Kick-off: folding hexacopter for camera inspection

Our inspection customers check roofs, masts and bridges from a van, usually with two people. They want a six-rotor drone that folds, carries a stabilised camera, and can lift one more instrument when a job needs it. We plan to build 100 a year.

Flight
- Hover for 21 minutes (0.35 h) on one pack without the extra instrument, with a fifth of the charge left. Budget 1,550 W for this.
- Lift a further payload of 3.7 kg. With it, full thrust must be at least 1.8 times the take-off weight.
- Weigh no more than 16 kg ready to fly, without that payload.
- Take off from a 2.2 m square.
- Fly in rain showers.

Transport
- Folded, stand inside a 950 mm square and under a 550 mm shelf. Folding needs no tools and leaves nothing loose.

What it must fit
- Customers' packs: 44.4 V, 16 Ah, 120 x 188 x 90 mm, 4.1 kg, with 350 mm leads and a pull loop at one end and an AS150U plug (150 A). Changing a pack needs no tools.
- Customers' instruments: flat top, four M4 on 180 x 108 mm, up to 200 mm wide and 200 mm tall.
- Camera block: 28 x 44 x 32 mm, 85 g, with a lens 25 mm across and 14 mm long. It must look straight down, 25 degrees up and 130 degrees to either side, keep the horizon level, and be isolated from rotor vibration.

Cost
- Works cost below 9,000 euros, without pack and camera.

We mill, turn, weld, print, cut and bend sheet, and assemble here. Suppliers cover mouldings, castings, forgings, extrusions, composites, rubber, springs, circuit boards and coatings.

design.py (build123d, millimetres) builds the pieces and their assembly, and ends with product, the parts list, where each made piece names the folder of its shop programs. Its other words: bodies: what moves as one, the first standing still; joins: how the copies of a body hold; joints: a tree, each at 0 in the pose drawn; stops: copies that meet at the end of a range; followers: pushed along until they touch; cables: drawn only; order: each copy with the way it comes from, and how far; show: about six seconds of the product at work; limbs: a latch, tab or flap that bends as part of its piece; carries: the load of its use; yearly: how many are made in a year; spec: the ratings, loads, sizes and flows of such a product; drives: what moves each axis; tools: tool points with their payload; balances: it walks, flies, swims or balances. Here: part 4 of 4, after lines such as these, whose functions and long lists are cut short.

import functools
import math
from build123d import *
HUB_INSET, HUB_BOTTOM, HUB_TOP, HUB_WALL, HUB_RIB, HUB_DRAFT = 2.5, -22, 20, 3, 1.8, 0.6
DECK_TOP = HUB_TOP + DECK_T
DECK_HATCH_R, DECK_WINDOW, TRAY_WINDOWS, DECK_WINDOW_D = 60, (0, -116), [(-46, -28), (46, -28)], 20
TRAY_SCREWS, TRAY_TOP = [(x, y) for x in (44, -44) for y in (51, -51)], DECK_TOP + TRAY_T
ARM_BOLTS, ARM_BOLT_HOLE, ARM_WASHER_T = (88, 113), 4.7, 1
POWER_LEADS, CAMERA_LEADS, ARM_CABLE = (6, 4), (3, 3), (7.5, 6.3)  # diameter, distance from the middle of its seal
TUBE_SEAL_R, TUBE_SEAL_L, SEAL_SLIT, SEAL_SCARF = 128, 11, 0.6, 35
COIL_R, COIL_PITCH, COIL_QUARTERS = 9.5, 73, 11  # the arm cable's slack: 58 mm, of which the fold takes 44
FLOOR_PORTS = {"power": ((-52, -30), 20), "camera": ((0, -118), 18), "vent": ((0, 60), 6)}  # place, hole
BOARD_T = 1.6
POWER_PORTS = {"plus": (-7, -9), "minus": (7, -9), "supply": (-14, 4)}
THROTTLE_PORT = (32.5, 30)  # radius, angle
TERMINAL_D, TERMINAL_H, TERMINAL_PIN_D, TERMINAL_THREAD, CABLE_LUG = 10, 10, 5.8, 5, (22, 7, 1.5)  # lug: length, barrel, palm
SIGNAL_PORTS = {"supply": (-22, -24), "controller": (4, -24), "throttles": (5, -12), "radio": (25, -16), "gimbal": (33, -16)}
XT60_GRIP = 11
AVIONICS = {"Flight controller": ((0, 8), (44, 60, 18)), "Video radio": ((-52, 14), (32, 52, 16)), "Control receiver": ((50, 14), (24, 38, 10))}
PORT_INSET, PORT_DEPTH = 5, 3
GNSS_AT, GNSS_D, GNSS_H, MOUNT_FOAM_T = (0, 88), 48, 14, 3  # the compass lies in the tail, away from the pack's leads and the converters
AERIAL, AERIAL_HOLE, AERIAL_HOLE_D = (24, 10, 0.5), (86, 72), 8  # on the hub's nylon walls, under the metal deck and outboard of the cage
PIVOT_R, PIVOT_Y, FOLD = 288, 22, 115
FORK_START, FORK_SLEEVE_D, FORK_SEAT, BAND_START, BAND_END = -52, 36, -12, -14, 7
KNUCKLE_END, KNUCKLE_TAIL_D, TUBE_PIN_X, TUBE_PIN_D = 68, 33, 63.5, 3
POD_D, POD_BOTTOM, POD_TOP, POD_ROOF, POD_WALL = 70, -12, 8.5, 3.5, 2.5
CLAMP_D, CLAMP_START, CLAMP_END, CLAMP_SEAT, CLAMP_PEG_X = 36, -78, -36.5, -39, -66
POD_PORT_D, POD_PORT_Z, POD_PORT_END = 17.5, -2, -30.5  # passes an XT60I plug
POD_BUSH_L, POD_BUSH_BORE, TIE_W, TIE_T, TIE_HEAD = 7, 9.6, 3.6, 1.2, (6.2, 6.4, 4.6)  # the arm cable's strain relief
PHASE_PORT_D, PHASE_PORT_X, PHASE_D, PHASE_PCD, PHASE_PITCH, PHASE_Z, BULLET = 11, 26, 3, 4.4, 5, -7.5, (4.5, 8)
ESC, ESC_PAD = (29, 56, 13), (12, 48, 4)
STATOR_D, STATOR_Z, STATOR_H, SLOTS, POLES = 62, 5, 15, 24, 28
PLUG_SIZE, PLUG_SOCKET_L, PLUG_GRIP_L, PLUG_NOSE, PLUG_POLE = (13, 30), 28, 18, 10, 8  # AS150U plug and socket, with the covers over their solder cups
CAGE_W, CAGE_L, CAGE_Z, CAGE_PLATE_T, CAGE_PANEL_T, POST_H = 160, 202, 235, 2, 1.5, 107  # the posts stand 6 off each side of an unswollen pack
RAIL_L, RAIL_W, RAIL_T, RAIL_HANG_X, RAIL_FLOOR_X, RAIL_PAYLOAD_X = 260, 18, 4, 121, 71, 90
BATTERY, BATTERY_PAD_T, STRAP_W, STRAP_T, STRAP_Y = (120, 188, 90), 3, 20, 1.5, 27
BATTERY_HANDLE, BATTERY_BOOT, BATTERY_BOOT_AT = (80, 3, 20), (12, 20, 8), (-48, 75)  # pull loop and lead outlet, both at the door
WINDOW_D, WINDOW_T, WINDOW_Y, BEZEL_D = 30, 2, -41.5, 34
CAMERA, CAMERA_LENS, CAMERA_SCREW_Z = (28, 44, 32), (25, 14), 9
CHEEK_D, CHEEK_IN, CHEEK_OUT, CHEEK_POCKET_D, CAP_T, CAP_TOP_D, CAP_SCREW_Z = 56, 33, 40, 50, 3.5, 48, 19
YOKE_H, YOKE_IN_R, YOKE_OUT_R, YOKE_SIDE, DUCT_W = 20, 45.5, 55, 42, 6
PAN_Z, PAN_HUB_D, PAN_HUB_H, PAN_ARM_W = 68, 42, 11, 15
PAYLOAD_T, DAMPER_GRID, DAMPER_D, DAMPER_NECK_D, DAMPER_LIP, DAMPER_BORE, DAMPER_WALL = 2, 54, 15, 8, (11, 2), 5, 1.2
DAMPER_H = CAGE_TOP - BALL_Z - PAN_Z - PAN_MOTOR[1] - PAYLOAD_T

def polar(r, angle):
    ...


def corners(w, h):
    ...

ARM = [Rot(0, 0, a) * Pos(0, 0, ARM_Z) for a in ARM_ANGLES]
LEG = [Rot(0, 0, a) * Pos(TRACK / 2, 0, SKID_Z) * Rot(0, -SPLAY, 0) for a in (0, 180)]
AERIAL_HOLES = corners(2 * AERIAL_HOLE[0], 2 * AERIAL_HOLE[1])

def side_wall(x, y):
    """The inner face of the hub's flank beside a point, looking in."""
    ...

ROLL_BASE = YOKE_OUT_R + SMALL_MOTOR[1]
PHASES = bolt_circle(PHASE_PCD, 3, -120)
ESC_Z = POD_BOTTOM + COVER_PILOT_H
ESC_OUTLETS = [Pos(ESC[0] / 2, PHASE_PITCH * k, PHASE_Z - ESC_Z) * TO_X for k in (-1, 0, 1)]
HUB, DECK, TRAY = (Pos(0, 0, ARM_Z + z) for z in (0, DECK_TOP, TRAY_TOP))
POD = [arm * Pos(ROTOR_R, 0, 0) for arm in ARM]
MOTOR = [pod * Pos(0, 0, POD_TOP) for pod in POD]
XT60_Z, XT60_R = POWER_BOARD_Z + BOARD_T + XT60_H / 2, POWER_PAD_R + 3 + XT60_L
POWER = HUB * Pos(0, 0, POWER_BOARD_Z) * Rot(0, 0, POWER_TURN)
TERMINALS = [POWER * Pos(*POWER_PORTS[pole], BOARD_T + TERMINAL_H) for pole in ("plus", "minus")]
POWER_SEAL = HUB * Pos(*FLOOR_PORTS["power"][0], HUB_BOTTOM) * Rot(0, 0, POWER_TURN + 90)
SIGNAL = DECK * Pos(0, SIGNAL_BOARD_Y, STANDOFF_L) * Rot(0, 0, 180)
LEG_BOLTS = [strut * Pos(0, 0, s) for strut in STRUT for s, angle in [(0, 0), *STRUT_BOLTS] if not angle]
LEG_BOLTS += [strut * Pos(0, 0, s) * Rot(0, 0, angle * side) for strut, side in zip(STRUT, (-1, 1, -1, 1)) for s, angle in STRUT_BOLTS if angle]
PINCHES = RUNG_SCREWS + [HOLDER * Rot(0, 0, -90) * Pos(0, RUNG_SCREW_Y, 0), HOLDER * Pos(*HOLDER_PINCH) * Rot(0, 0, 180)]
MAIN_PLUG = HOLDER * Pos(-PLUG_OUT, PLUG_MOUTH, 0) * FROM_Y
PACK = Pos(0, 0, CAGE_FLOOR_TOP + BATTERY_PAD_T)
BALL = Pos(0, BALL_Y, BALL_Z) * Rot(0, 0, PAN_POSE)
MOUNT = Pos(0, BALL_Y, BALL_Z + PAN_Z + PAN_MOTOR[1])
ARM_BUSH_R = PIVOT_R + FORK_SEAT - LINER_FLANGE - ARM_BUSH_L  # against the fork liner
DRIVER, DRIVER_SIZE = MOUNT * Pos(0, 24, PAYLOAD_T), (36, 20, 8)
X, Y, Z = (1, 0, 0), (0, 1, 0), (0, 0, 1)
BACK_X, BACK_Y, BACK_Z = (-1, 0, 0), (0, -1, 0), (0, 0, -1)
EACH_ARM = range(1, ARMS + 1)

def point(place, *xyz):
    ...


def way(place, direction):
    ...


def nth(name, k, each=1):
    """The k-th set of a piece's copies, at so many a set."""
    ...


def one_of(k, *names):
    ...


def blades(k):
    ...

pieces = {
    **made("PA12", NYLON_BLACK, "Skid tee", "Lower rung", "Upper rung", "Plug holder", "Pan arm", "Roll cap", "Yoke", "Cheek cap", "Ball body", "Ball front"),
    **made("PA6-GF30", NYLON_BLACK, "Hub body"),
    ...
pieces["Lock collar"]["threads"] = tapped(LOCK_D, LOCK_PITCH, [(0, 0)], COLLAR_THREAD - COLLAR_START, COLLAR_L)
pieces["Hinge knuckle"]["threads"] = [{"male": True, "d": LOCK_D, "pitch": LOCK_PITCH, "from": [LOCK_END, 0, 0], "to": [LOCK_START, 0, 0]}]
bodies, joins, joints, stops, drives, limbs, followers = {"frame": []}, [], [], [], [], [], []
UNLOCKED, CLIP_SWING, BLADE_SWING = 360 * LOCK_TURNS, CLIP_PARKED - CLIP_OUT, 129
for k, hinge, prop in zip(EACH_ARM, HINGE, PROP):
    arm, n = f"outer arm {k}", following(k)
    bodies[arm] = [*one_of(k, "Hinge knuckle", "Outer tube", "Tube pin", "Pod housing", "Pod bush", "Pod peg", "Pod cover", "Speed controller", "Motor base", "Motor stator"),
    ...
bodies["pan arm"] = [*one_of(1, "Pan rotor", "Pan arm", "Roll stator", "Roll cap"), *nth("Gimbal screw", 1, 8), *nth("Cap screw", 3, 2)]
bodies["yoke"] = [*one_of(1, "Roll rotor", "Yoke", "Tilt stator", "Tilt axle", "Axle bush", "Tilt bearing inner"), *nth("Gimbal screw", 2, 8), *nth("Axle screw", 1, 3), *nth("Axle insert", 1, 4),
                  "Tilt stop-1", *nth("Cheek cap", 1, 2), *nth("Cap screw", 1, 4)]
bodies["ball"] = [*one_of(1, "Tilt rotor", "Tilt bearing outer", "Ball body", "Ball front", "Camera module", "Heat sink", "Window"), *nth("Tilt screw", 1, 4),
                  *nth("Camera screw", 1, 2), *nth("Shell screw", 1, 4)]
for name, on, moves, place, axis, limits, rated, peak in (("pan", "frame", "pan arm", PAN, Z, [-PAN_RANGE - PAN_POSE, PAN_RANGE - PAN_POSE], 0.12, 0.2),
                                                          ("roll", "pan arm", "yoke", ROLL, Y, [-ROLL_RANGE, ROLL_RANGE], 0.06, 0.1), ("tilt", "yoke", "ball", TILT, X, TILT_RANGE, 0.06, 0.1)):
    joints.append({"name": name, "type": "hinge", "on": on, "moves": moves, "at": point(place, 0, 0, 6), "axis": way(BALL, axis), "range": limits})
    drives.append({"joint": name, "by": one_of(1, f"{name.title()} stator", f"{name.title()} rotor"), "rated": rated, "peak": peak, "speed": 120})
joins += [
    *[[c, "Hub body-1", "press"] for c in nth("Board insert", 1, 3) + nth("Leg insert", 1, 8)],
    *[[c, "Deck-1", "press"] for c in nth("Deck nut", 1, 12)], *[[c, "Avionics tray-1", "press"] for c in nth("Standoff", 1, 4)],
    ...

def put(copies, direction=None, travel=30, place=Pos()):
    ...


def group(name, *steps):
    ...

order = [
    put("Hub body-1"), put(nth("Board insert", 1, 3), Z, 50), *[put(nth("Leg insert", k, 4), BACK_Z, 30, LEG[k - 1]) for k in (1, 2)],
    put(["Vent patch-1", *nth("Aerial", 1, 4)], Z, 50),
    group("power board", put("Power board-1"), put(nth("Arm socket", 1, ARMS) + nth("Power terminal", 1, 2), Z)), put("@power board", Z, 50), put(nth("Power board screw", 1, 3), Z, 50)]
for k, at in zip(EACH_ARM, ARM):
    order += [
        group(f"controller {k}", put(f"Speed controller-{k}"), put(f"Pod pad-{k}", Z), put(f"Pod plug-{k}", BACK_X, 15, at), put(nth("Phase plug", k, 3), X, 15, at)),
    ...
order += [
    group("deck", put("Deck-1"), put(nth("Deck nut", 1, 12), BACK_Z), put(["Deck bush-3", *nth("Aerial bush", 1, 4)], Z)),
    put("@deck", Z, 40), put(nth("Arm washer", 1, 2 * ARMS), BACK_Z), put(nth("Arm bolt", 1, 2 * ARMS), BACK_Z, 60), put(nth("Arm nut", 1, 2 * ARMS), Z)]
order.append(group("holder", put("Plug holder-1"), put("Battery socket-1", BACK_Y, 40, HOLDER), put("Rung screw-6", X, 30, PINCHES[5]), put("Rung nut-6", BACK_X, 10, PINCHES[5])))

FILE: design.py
for k, at in zip((1, 2), LEG):
    holder = [put("@holder", Z, 100, at), put("Rung screw-5", X, 30, PINCHES[4]), put("Rung nut-5", BACK_X, 30, PINCHES[4])]
    order += [
        group(f"upper rung {k}", put(f"Upper rung-{k}"), put(nth("Rail insert", k, 2), BACK_Z)),
        group(f"leg {k}", put(f"Skid-{k}"), put(f"Skid tee-{2 * k - 1}", BACK_Y, 170, at), put(f"Skid tee-{2 * k}", Y, 170, at),
              put(f"Foot-{2 * k - 1}", BACK_Y, 70, at), put(f"Foot-{2 * k}", Y, 70, at), put(nth("Strut", k, 2), Z, 40, at),
              put(f"Lower rung-{k}", Z, 330, at), put(f"@upper rung {k}", Z, 180, at), *(holder if k == 2 else []), put(nth("Leg bracket", k, 2), Z, 30, at),
              put(nth("Leg bolt", k, 6) + nth("Rung screw", k, 2), X, 40, at), put(nth("Leg nut", k, 6) + nth("Rung nut", k, 2), BACK_X, 40, at),
              *[put(f"{name}-{n}", side, 30, LEG_BOLTS[n - 1]) for n in (11 + 2 * k, 12 + 2 * k) for name, side in (("Leg bolt", X), ("Leg nut", BACK_X))]),
        put(f"@leg {k}", BACK_Z, 40, at), put(nth("Bracket screw", k, 4), BACK_Z, 30, at)]
order += [
    put(nth("Cable lug", 1, 2), Z, 40), put(nth("Terminal screw", 1, 2), Z, 40), put(one_of(1, "Power seal", "Camera seal"), BACK_Z),
    group("cage rim", put("Cage rim-1"), put(nth("Clinch nut", 1, 5), BACK_Z)),
    group("cage", put("Cage floor-1"), put(nth("Floor nut", 1, 4), Z), put(nth("Cage rail", 1, 2), BACK_Z), put(nth("Floor screw", 1, 4), BACK_Z), put("Battery pad-1", Z),
          put(nth("Cage post", 1, 4), Z), put(nth("Post screw", 1, 4), BACK_Z), put(["Cage front-1", *nth("Cage side", 1, 2)], Z, 120), put("@cage rim", Z), put(nth("Post screw", 2, 4), Z)),
    group("ball front", put("Ball front-1"), put("Window-1", BACK_Y, 20, BALL)),
    group("camera ball", put("Ball body-1"), put(one_of(1, "Tilt stator", "Tilt rotor"), X, 30, BALL), put(nth("Tilt screw", 1, 4), BACK_X, 60, BALL),
          put(one_of(1, "Tilt bearing inner", "Tilt bearing outer"), BACK_X, 20, BALL), put("Heat sink-1", Y, 30, BALL), put("Camera module-1", BACK_Y, 60, BALL), put(nth("Camera screw", 1, 2), Y, 40, BALL),
          put("@ball front", BACK_Y, 30, BALL), put(nth("Shell screw", 1, 4), Y, 80, BALL)),
    group("yoke with inserts", put("Yoke-1"), put(nth("Axle insert", 1, 4), BACK_X, 20, BALL)),
    group("cranked arm", put("Pan arm-1"), put(one_of(1, "Pan stator", "Pan rotor"), Z), put(nth("Gimbal screw", 1, 4), BACK_Z),
          put(one_of(1, "Roll stator", "Roll rotor"), BACK_Y, 30, BALL), put(nth("Gimbal screw", 2, 4), Y, 20, BALL),
          put("@yoke with inserts", BACK_Y, 30, BALL), put(nth("Gimbal screw", 4, 4), BACK_Y, 90, BALL), put("@camera ball", BACK_Y, 90, BALL), put(nth("Gimbal screw", 3, 4), X, 20, BALL),
          put("Tilt axle-1", BACK_X, 20, BALL), put("Axle bush-1", BACK_X, 20, BALL), put(["Tilt stop-1", *nth("Axle screw", 1, 3)], BACK_X, 20, BALL),
          put("Cheek cap-1", X, 20, BALL), put(nth("Cap screw", 1, 2), X, 20, BALL), put("Cheek cap-2", BACK_X, 20, BALL), put(nth("Cap screw", 2, 2), BACK_X, 20, BALL),
          put("Roll cap-1", Y, 20, BALL), put(nth("Cap screw", 3, 2), Y, 20, BALL)),
    group("gimbal", put("Damper plate-1"), put(one_of(1, "Gimbal bush", "Pan stop"), Z), put("@cranked arm", BACK_Z), put(nth("Pan screw", 1, 4), Z), put("Gimbal controller-1", Z), put(nth("Damper", 1, 4), Z), put("Payload plate-1", Z)),
    group("cage with gimbal", put("@cage"), {"put": ["@gimbal"], "path": [[0, 0, 3], [0, -120, 0]]}, put(nth("Payload screw", 1, 4), Z)),
    put("@cage with gimbal", BACK_Z, 130), put(nth("Rail screw", 1, 4), BACK_Z),
    group("avionics", put("Avionics tray-1"), put(nth("Standoff", 1, 4), BACK_Z), put(nth("Deck bush", 1, 2), Z), put("Signal board-1", Z), put(nth("Signal board screw", 1, 4), Z),
          put(one_of(1, "Controller pad", "Video radio", "Control receiver", "Satellite receiver"), Z), put("Flight controller-1", Z)),
    put("@avionics", Z, 40), put(nth("Tray screw", 1, 4), Z, 40),
    put("Body seal-1", Z, 40), put("Canopy-1", Z, 60), put(nth("Canopy washer", 1, 8), Z, 50), put(nth("Canopy screw", 1, 8), Z, 50)]
for k in EACH_ARM:
    order += [  # each propeller is stacked on its two shoulder screws on the bench
        *[group(f"bushed {blade}", put(blade), put(eye, Z)) for blade, eye in zip(blades(k), nth("Blade bush", k, 2))],
        group(f"propeller {k}", put(f"Propeller plate-{k}"), put(nth("Blade screw", k, 2), Z), put(nth("Blade washer", k, 2), BACK_Z), *[put(f"@bushed {blade}", BACK_Z) for blade in blades(k)],
              put(nth("Blade spring", k, 2), BACK_Z), put(f"Propeller hub-{k}", BACK_Z), put(nth("Plate screw", k, 2), Z)),
        put(f"@propeller {k}", Z), put(nth("Propeller screw", k, 4), Z)]
order += [put("Battery-1", Y, 220), {"put": nth("Battery strap", 1, 2), "in_place": "threaded"}, {"put": ["Cage door-1"], "path": [[0, 0, 5], [0, 40, 0]]},
          put("Door screw-1", Z, 15), put("Battery plug-1", BACK_Y, 20)]


# ---------------------------------------------------------------- cables
def run(body, place, *points):
    return [[body, point(place, *p), way(place, d)] for p, d in points]


def cable(d, colour, *runs):
    return {"d": d, "finish": f"{colour} rubber", "through": [p for r in runs for p in r]}


def arch(start, end, top):
    """Up from one socket, over, and down into another."""
    across = Vector(end[0] - start[0], end[1] - start[1])
    r = min(across.length / 2, top - max(start[2], end[2]))
    step = across.normalized() * r
    rise, fall = (start[0] + step.X, start[1] + step.Y, top), (end[0] - step.X, end[1] - step.Y, top)
    points = [(start, Z), ((*start[:2], top - r), Z), (rise, tuple(step)), (fall, tuple(step)), ((*end[:2], top - r), BACK_Z), (end, BACK_Z)]
    return [p for p, q in zip(points, [None] + points) if not q or math.dist(p[0], q[0]) > 0.01]


def laid(first, *points, last):
    """A smooth run through points, leaving and arriving in the given directions."""
    between = [tuple((Vector(c) - Vector(b)).normalized() + (Vector(b) - Vector(a)).normalized()) for a, b, c in zip(points, points[1:], points[2:])]
    return list(zip(points, [first, *between, last]))


def coil():
    """A loose spiral in the outer tube, from beside its pin; it draws the cable back in as the arm opens."""
    return [((PIVOT_R + TUBE_PIN_X + COIL_PITCH * q / 4, *polar(COIL_R, 90 * q)), (COIL_PITCH, *polar(2 * math.pi * COIL_R, 90 * q + 90))) for q in range(COIL_QUARTERS + 1)]


def port(name, end, x=0):
    (cx, cy), (_, length, h) = AVIONICS[name]
    return cx + x, cy + end * (length / 2 - PORT_INSET), TRAY_TOP + h - PORT_DEPTH + MOUNT_FOAM_T * (name == "Flight controller")


signal_port = {name: point(HUB.inverse() * SIGNAL, *p, BOARD_T) for name, p in SIGNAL_PORTS.items()}
power_port = {name: point(HUB.inverse() * POWER, *p, BOARD_T) for name, p in (("throttles", polar(*THROTTLE_PORT)), ("supply", POWER_PORTS["supply"]))}

# 44.4 V, 35 A in hover and 150 A in bursts: battery, 8 AWG pair, anti-spark plug, 8 AWG pair, lugs on the power board. Pulling the plug cuts every drive.
#   One motor may draw 50 A. A shunt on the power board measures the sum; by it the flight controller holds the six throttles to 150 A, which lifts 2.1 times
#   the take-off weight, counts the charge used and corrects the compass. The pack's protection board trips only on a short: no fuse lies in the rotors' supply.
#   Rotor motors: three phase leads each from an 80 A speed controller. Each arm's cable is a twisted 12 AWG pair and a throttle lead in one jacket, XT60I at both ends.
#   Signal board: a 20 AWG pair behind a 5 A fuse on the power board.
# 5 V, 2 A from a converter behind its own 1 A fuse: flight controller, and through it the satellite receiver with compass and the control receiver,
#   whose kill command stops the rotors. The controller's harness also brings it the pack's voltage and current, and takes the six throttle lines by way of both boards.
# 12 V, 3 A from a converter behind its own 1.5 A fuse: video radio, 0.5 A, on a 1 A fuse; gimbal controller with motors and camera, 1.55 A at most, on a 2 A fuse.
#   Pan, roll and tilt motors with their encoders, and the camera: one multi-core lead each from the gimbal controller, through the hollow shafts.
# one lead from the gimbal controller to the video radio. Each radio has an aerial to port and one to starboard.
cables = []
for k, at, pod in zip(EACH_ARM, ARM, POD):
    d, past = ARM_CABLE
    cables.append(cable(d, "black",
                        run("frame", at, ((XT60_R + XT60_GRIP, 0, XT60_Z), X), *[((r, past, 0), X) for r in (ARM_BOLTS[0], TUBE_SEAL_R + TUBE_SEAL_L)], *[((r, 0, 0), X) for r in (ARM_BUSH_R - TIE_HEAD[0], PIVOT_R + BAND_START)]),
                        run(f"outer arm {k}", at, ((PIVOT_R + BAND_END, 0, 0), X), *coil()),
                        run(f"outer arm {k}", pod, *[((x, 0, POD_PORT_Z - 1), X) for x in (CLAMP_SEAT, -ESC[0] / 2 - XT60_GRIP)])))
    for (x, y), outlet in zip(PHASES, ESC_OUTLETS):
        cables.append(cable(PHASE_D, "black", run(f"outer arm {k}", pod * Pos(PHASE_PORT_X + x, y), *[((0, 0, z), BACK_Z) for z in (POD_TOP + STATOR_Z - 2, POD_TOP - POD_ROOF - 2)]),
                            run(f"outer arm {k}", pod * Pos(0, 0, ESC_Z) * outlet, ((0, 0, 1), BACK_Z))))
for colour, post, side in zip(("red", "black"), TERMINALS, (1, -1)):
    d, apart = POWER_LEADS
    x, y, z = BATTERY_BOOT_AT[0], BATTERY[1] / 2 + BATTERY_BOOT[2], BATTERY_BOOT_AT[1] + d / 2 * side
    lane = -CAGE_W / 2 - 7
    cables += [  # the pack's own leads run outside the cage, and come away with it
        cable(d, colour, run("frame", MAIN_PLUG, ((0, PLUG_POLE * side, PLUG_GRIP_L), Z)),
              run("frame", PACK, ((lane - 19, -98, z + 17 + 2 * side), (0.8, 0, -0.6)), ((lane, -72, z + 2), Y), ((lane, 0, z), Y), ((lane, y, z), Y),
                  (((lane + x) / 2, y + (x - lane) / 2, z), X), ((x, y, z), BACK_Y))),
        cable(d, colour, run("frame", MAIN_PLUG, ((0, PLUG_POLE * side, -PLUG_SOCKET_L), BACK_Z)),
              run("frame", Pos(), ((-100, -2 + 2 * side, 356 + 3.5 * side), (1, 0, 0.25)), ((-68 + side, -20 + 3.5 * side, 367), (0.7, -0.55, 0.4))),
              run("frame", POWER_SEAL, *[((0, apart * side, h), Z) for h in (-2, HUB_WALL + 3)]),
              run("frame", post, ((1.2 * side, -CABLE_LUG[0] - 11, CABLE_LUG[1] / 2 + 0.5), (-0.15 * side, 1, 0)), ((0, -CABLE_LUG[0], CABLE_LUG[1] / 2), Y)))]
for name, (x, y) in zip(("throttles", "supply"), TRAY_WINDOWS):
    start, level = power_port[name], 12
    step = Vector(x - start[0], y - start[1]).normalized() * 11
    over = [((start[0] + step.X, start[1] + step.Y, level), tuple(step)), ((x - step.X, y - step.Y, level), tuple(step))]
    cables.append(cable(3, "black", run("frame", HUB, (start, Z), ((*start[:2], level - step.length), Z), *over,
                                        *arch((x, y, TRAY_TOP + 2), signal_port[name], 49))))
cables += [
    cable(3, "black", run("frame", HUB, *arch(signal_port["controller"], port("Flight controller", -1), 54))),
    cable(2.5, "red", run("frame", HUB, *arch(signal_port["radio"], port("Video radio", -1, 7), 53))),
    cable(2, "white", run("frame", HUB, *arch(port("Video radio", 1, 7), port("Flight controller", 1, -12), 52))),
    cable(2, "white", run("frame", HUB, *arch(port("Control receiver", 1), port("Flight controller", 1, 12), 52))),
    cable(2, "black", run("frame", HUB, *arch((0, GNSS_AT[1] - GNSS_D / 2 + 6, TRAY_TOP + GNSS_H), port("Flight controller", 1), 50)))]
COAX = [(port("Video radio", 1), (-46, 44, 45), (-10, 52, 30), (55, 56, 30)), (port("Video radio", 1, -7), (-62, 43, 45), (-70, 57, 38)),
        (port("Control receiver", -1, -4), (38, -7, 38), (20, -29, 28), (-20, -29, 28), (-46, -19, 28), (-70, -32, 29)), (port("Control receiver", -1, 4), (58, -9, 38), (68, -40, 32))]
for (x, y), route in zip(AERIAL_HOLES, COAX):
    cables.append(cable(1.2, "grey", run("frame", HUB, *laid(Z, *route, (0.93 * x, 0.92 * y, 31), (x, y, DECK_TOP), (x, y, HUB_TOP - 6), last=BACK_Z)),
                        run("frame", HUB * side_wall(x, y), ((0, 0, AERIAL[2]), BACK_Z))))
DRIVER_OUT = DRIVER_SIZE[2] / 2 + 0.5
GIMBAL_FEEDS = [(signal_port["gimbal"], (-37, -63, 45), (-43, -82, 40), (-39, -101, 35), (-24, -107, 34), (-11, -113, 31)),  # supply
                (port("Video radio", -1, -7), (-60, -17, 47), (-56, -38, 40), (-38, -58, 27), (-12, -82, 27), (-1, -104, 28))]
for side, route in zip((-1, 1), GIMBAL_FEEDS):
    (x, y), (d, apart) = FLOOR_PORTS["camera"][0], CAMERA_LEADS
    cables.append(cable(d, "black", run("frame", HUB, *laid(Z, *route, (x, y + apart * side, HUB_TOP - 3), last=BACK_Z), ((x, y + apart * side, HUB_BOTTOM - 4), BACK_Z)),
                        run("frame", DRIVER * Pos(apart * side, 0), ((0, 44, 8), BACK_Z), ((0, 33, -3), BACK_Y),  # drip loop
                            *[((0, DRIVER_SIZE[1] / 2 - depth, DRIVER_OUT), BACK_Y) for depth in (0, PORT_DEPTH)])))


def from_driver(x, *down):
    return run("frame", DRIVER, ((x, PORT_DEPTH - DRIVER_SIZE[1] / 2, DRIVER_OUT), BACK_Y)) + run("frame", MOUNT, ((down[0], down[1] + 6.5, PAYLOAD_T + DRIVER_OUT), BACK_Y), ((*down, 0), BACK_Z))


cables.append(cable(1.5, "black", from_driver(4, 3.3, 2.4)))
for side in (-1, 0, 1):  # camera, roll motor, tilt motor
    x = 1.6 * side
    route = [from_driver(x, x, 0),
             run("pan arm", BALL * Pos(x, 0), ((0, 0, PAN_Z), BACK_Z), ((0, 6, 62), Y), ((0, 24, 62), Y), ((0, 33, 58.5), (0, 0.82, -0.57)), ((0, 66, 35.5), (0, 0.82, -0.57)),
                 ((0, 73, 21), (0, 0.2, -1)), *([((0, 75.5, 6), BACK_Z), ((0, ROLL_BASE - 0.5, 0), BACK_Y)] if side else [((0, 75.5, 9.7), BACK_Z), ((0, ROLL_BASE, 4.2), BACK_Y)]))]
    if side:
        route.append(run("yoke", BALL, ((x, YOKE_OUT_R, 0), BACK_Y), ((8 * side, 49, 0), (side, -0.1, 0)), ((31 * side, 38, 0), (0.75 * side, -0.66, 0)), ((38.2 * side, 24, 0), BACK_Y),
                         *([((39, 7.5, 0), BACK_Y), ((CHEEK_IN, 4.2, 0), BACK_X)] if side > 0 else [((-39.5, 6, 0), BACK_Y), ((-33.5, 0, 0), X)])))
    if side < 0:
        route.append(run("ball", BALL, ((-CAMERA[0] / 2, 0, 0), X)))
    cables.append(cable(1.5, "black", *route))
for x, y in corners(DAMPER_GRID, DAMPER_GRID)[::2]:  # slack safety cords through two dampers and round both plates
    out, top = x + math.copysign(12, x), 2 * PAYLOAD_T + DAMPER_H + DAMPER_LIP[1]
    loop = [((x, y, -2), Z), *arch((x, y, top), (out, y, top), top + 3), ((out, y, -2), BACK_Z), (((x + out) / 2, y, -6), (-x, 0, 0)), ((x, y, -2), Z)]
    cables.append({"d": 1, "finish": "black cord", "through": run("frame", MOUNT, *loop)})


def all_arms(joint, value, letters=("",)):
    return {f"{joint} {k}{letter}": value for k in EACH_ARM for letter in letters}


product = {
    "name": "Hexacopter camera inspection drone",
    "yearly": 100,
    "pieces": pieces, "bodies": bodies, "joins": joins, "joints": joints, "stops": stops, "drives": drives, "limbs": limbs, "followers": followers,
    "order": order, "cables": cables,
    "balances": True,
    "tools": [{"on": "Cage rail-1", "at": [0, 0, CAGE_Z - RAIL_T], "payload_kg": 3.7},  # it hangs on both rails
              {"on": "Window-1", "at": point(BALL, 0, WINDOW_Y, 0), "payload_kg": 0}],
    "carries": [{"on": nth("Cage rail", 1, 2), "newtons": 36}],
    "show": [
        {"move": {**all_arms("rotor", 720), "pan": 60, "tilt": 45}, "seconds": 1.2, "steady": True},
        {"move": {**all_arms("rotor", 1800), "pan": -100, "tilt": 90, "roll": 25}, "seconds": 1.6, "steady": True},
        {"move": {**all_arms("rotor", 2520), "pan": 0, "tilt": 0, "roll": 0}, "seconds": 1.2, "steady": True},
        {"move": {**all_arms("blade fold", 90, "ab"), **all_arms("lock", UNLOCKED), **all_arms("swivel", CLIP_SWING)}, "seconds": 1},
        {"move": all_arms("fold", FOLD), "seconds": 1.5}],
    "spec": {"grams": 14300, "volts": 44.4, "watts": 1550, "run_hours": 0.35,
             "loads": [{"on": "Pod housing-1", "newtons": 120, "way": Z, "at": point(MOTOR[0], 0, 0, 0)}]},  # peak thrust of such a rotor
}
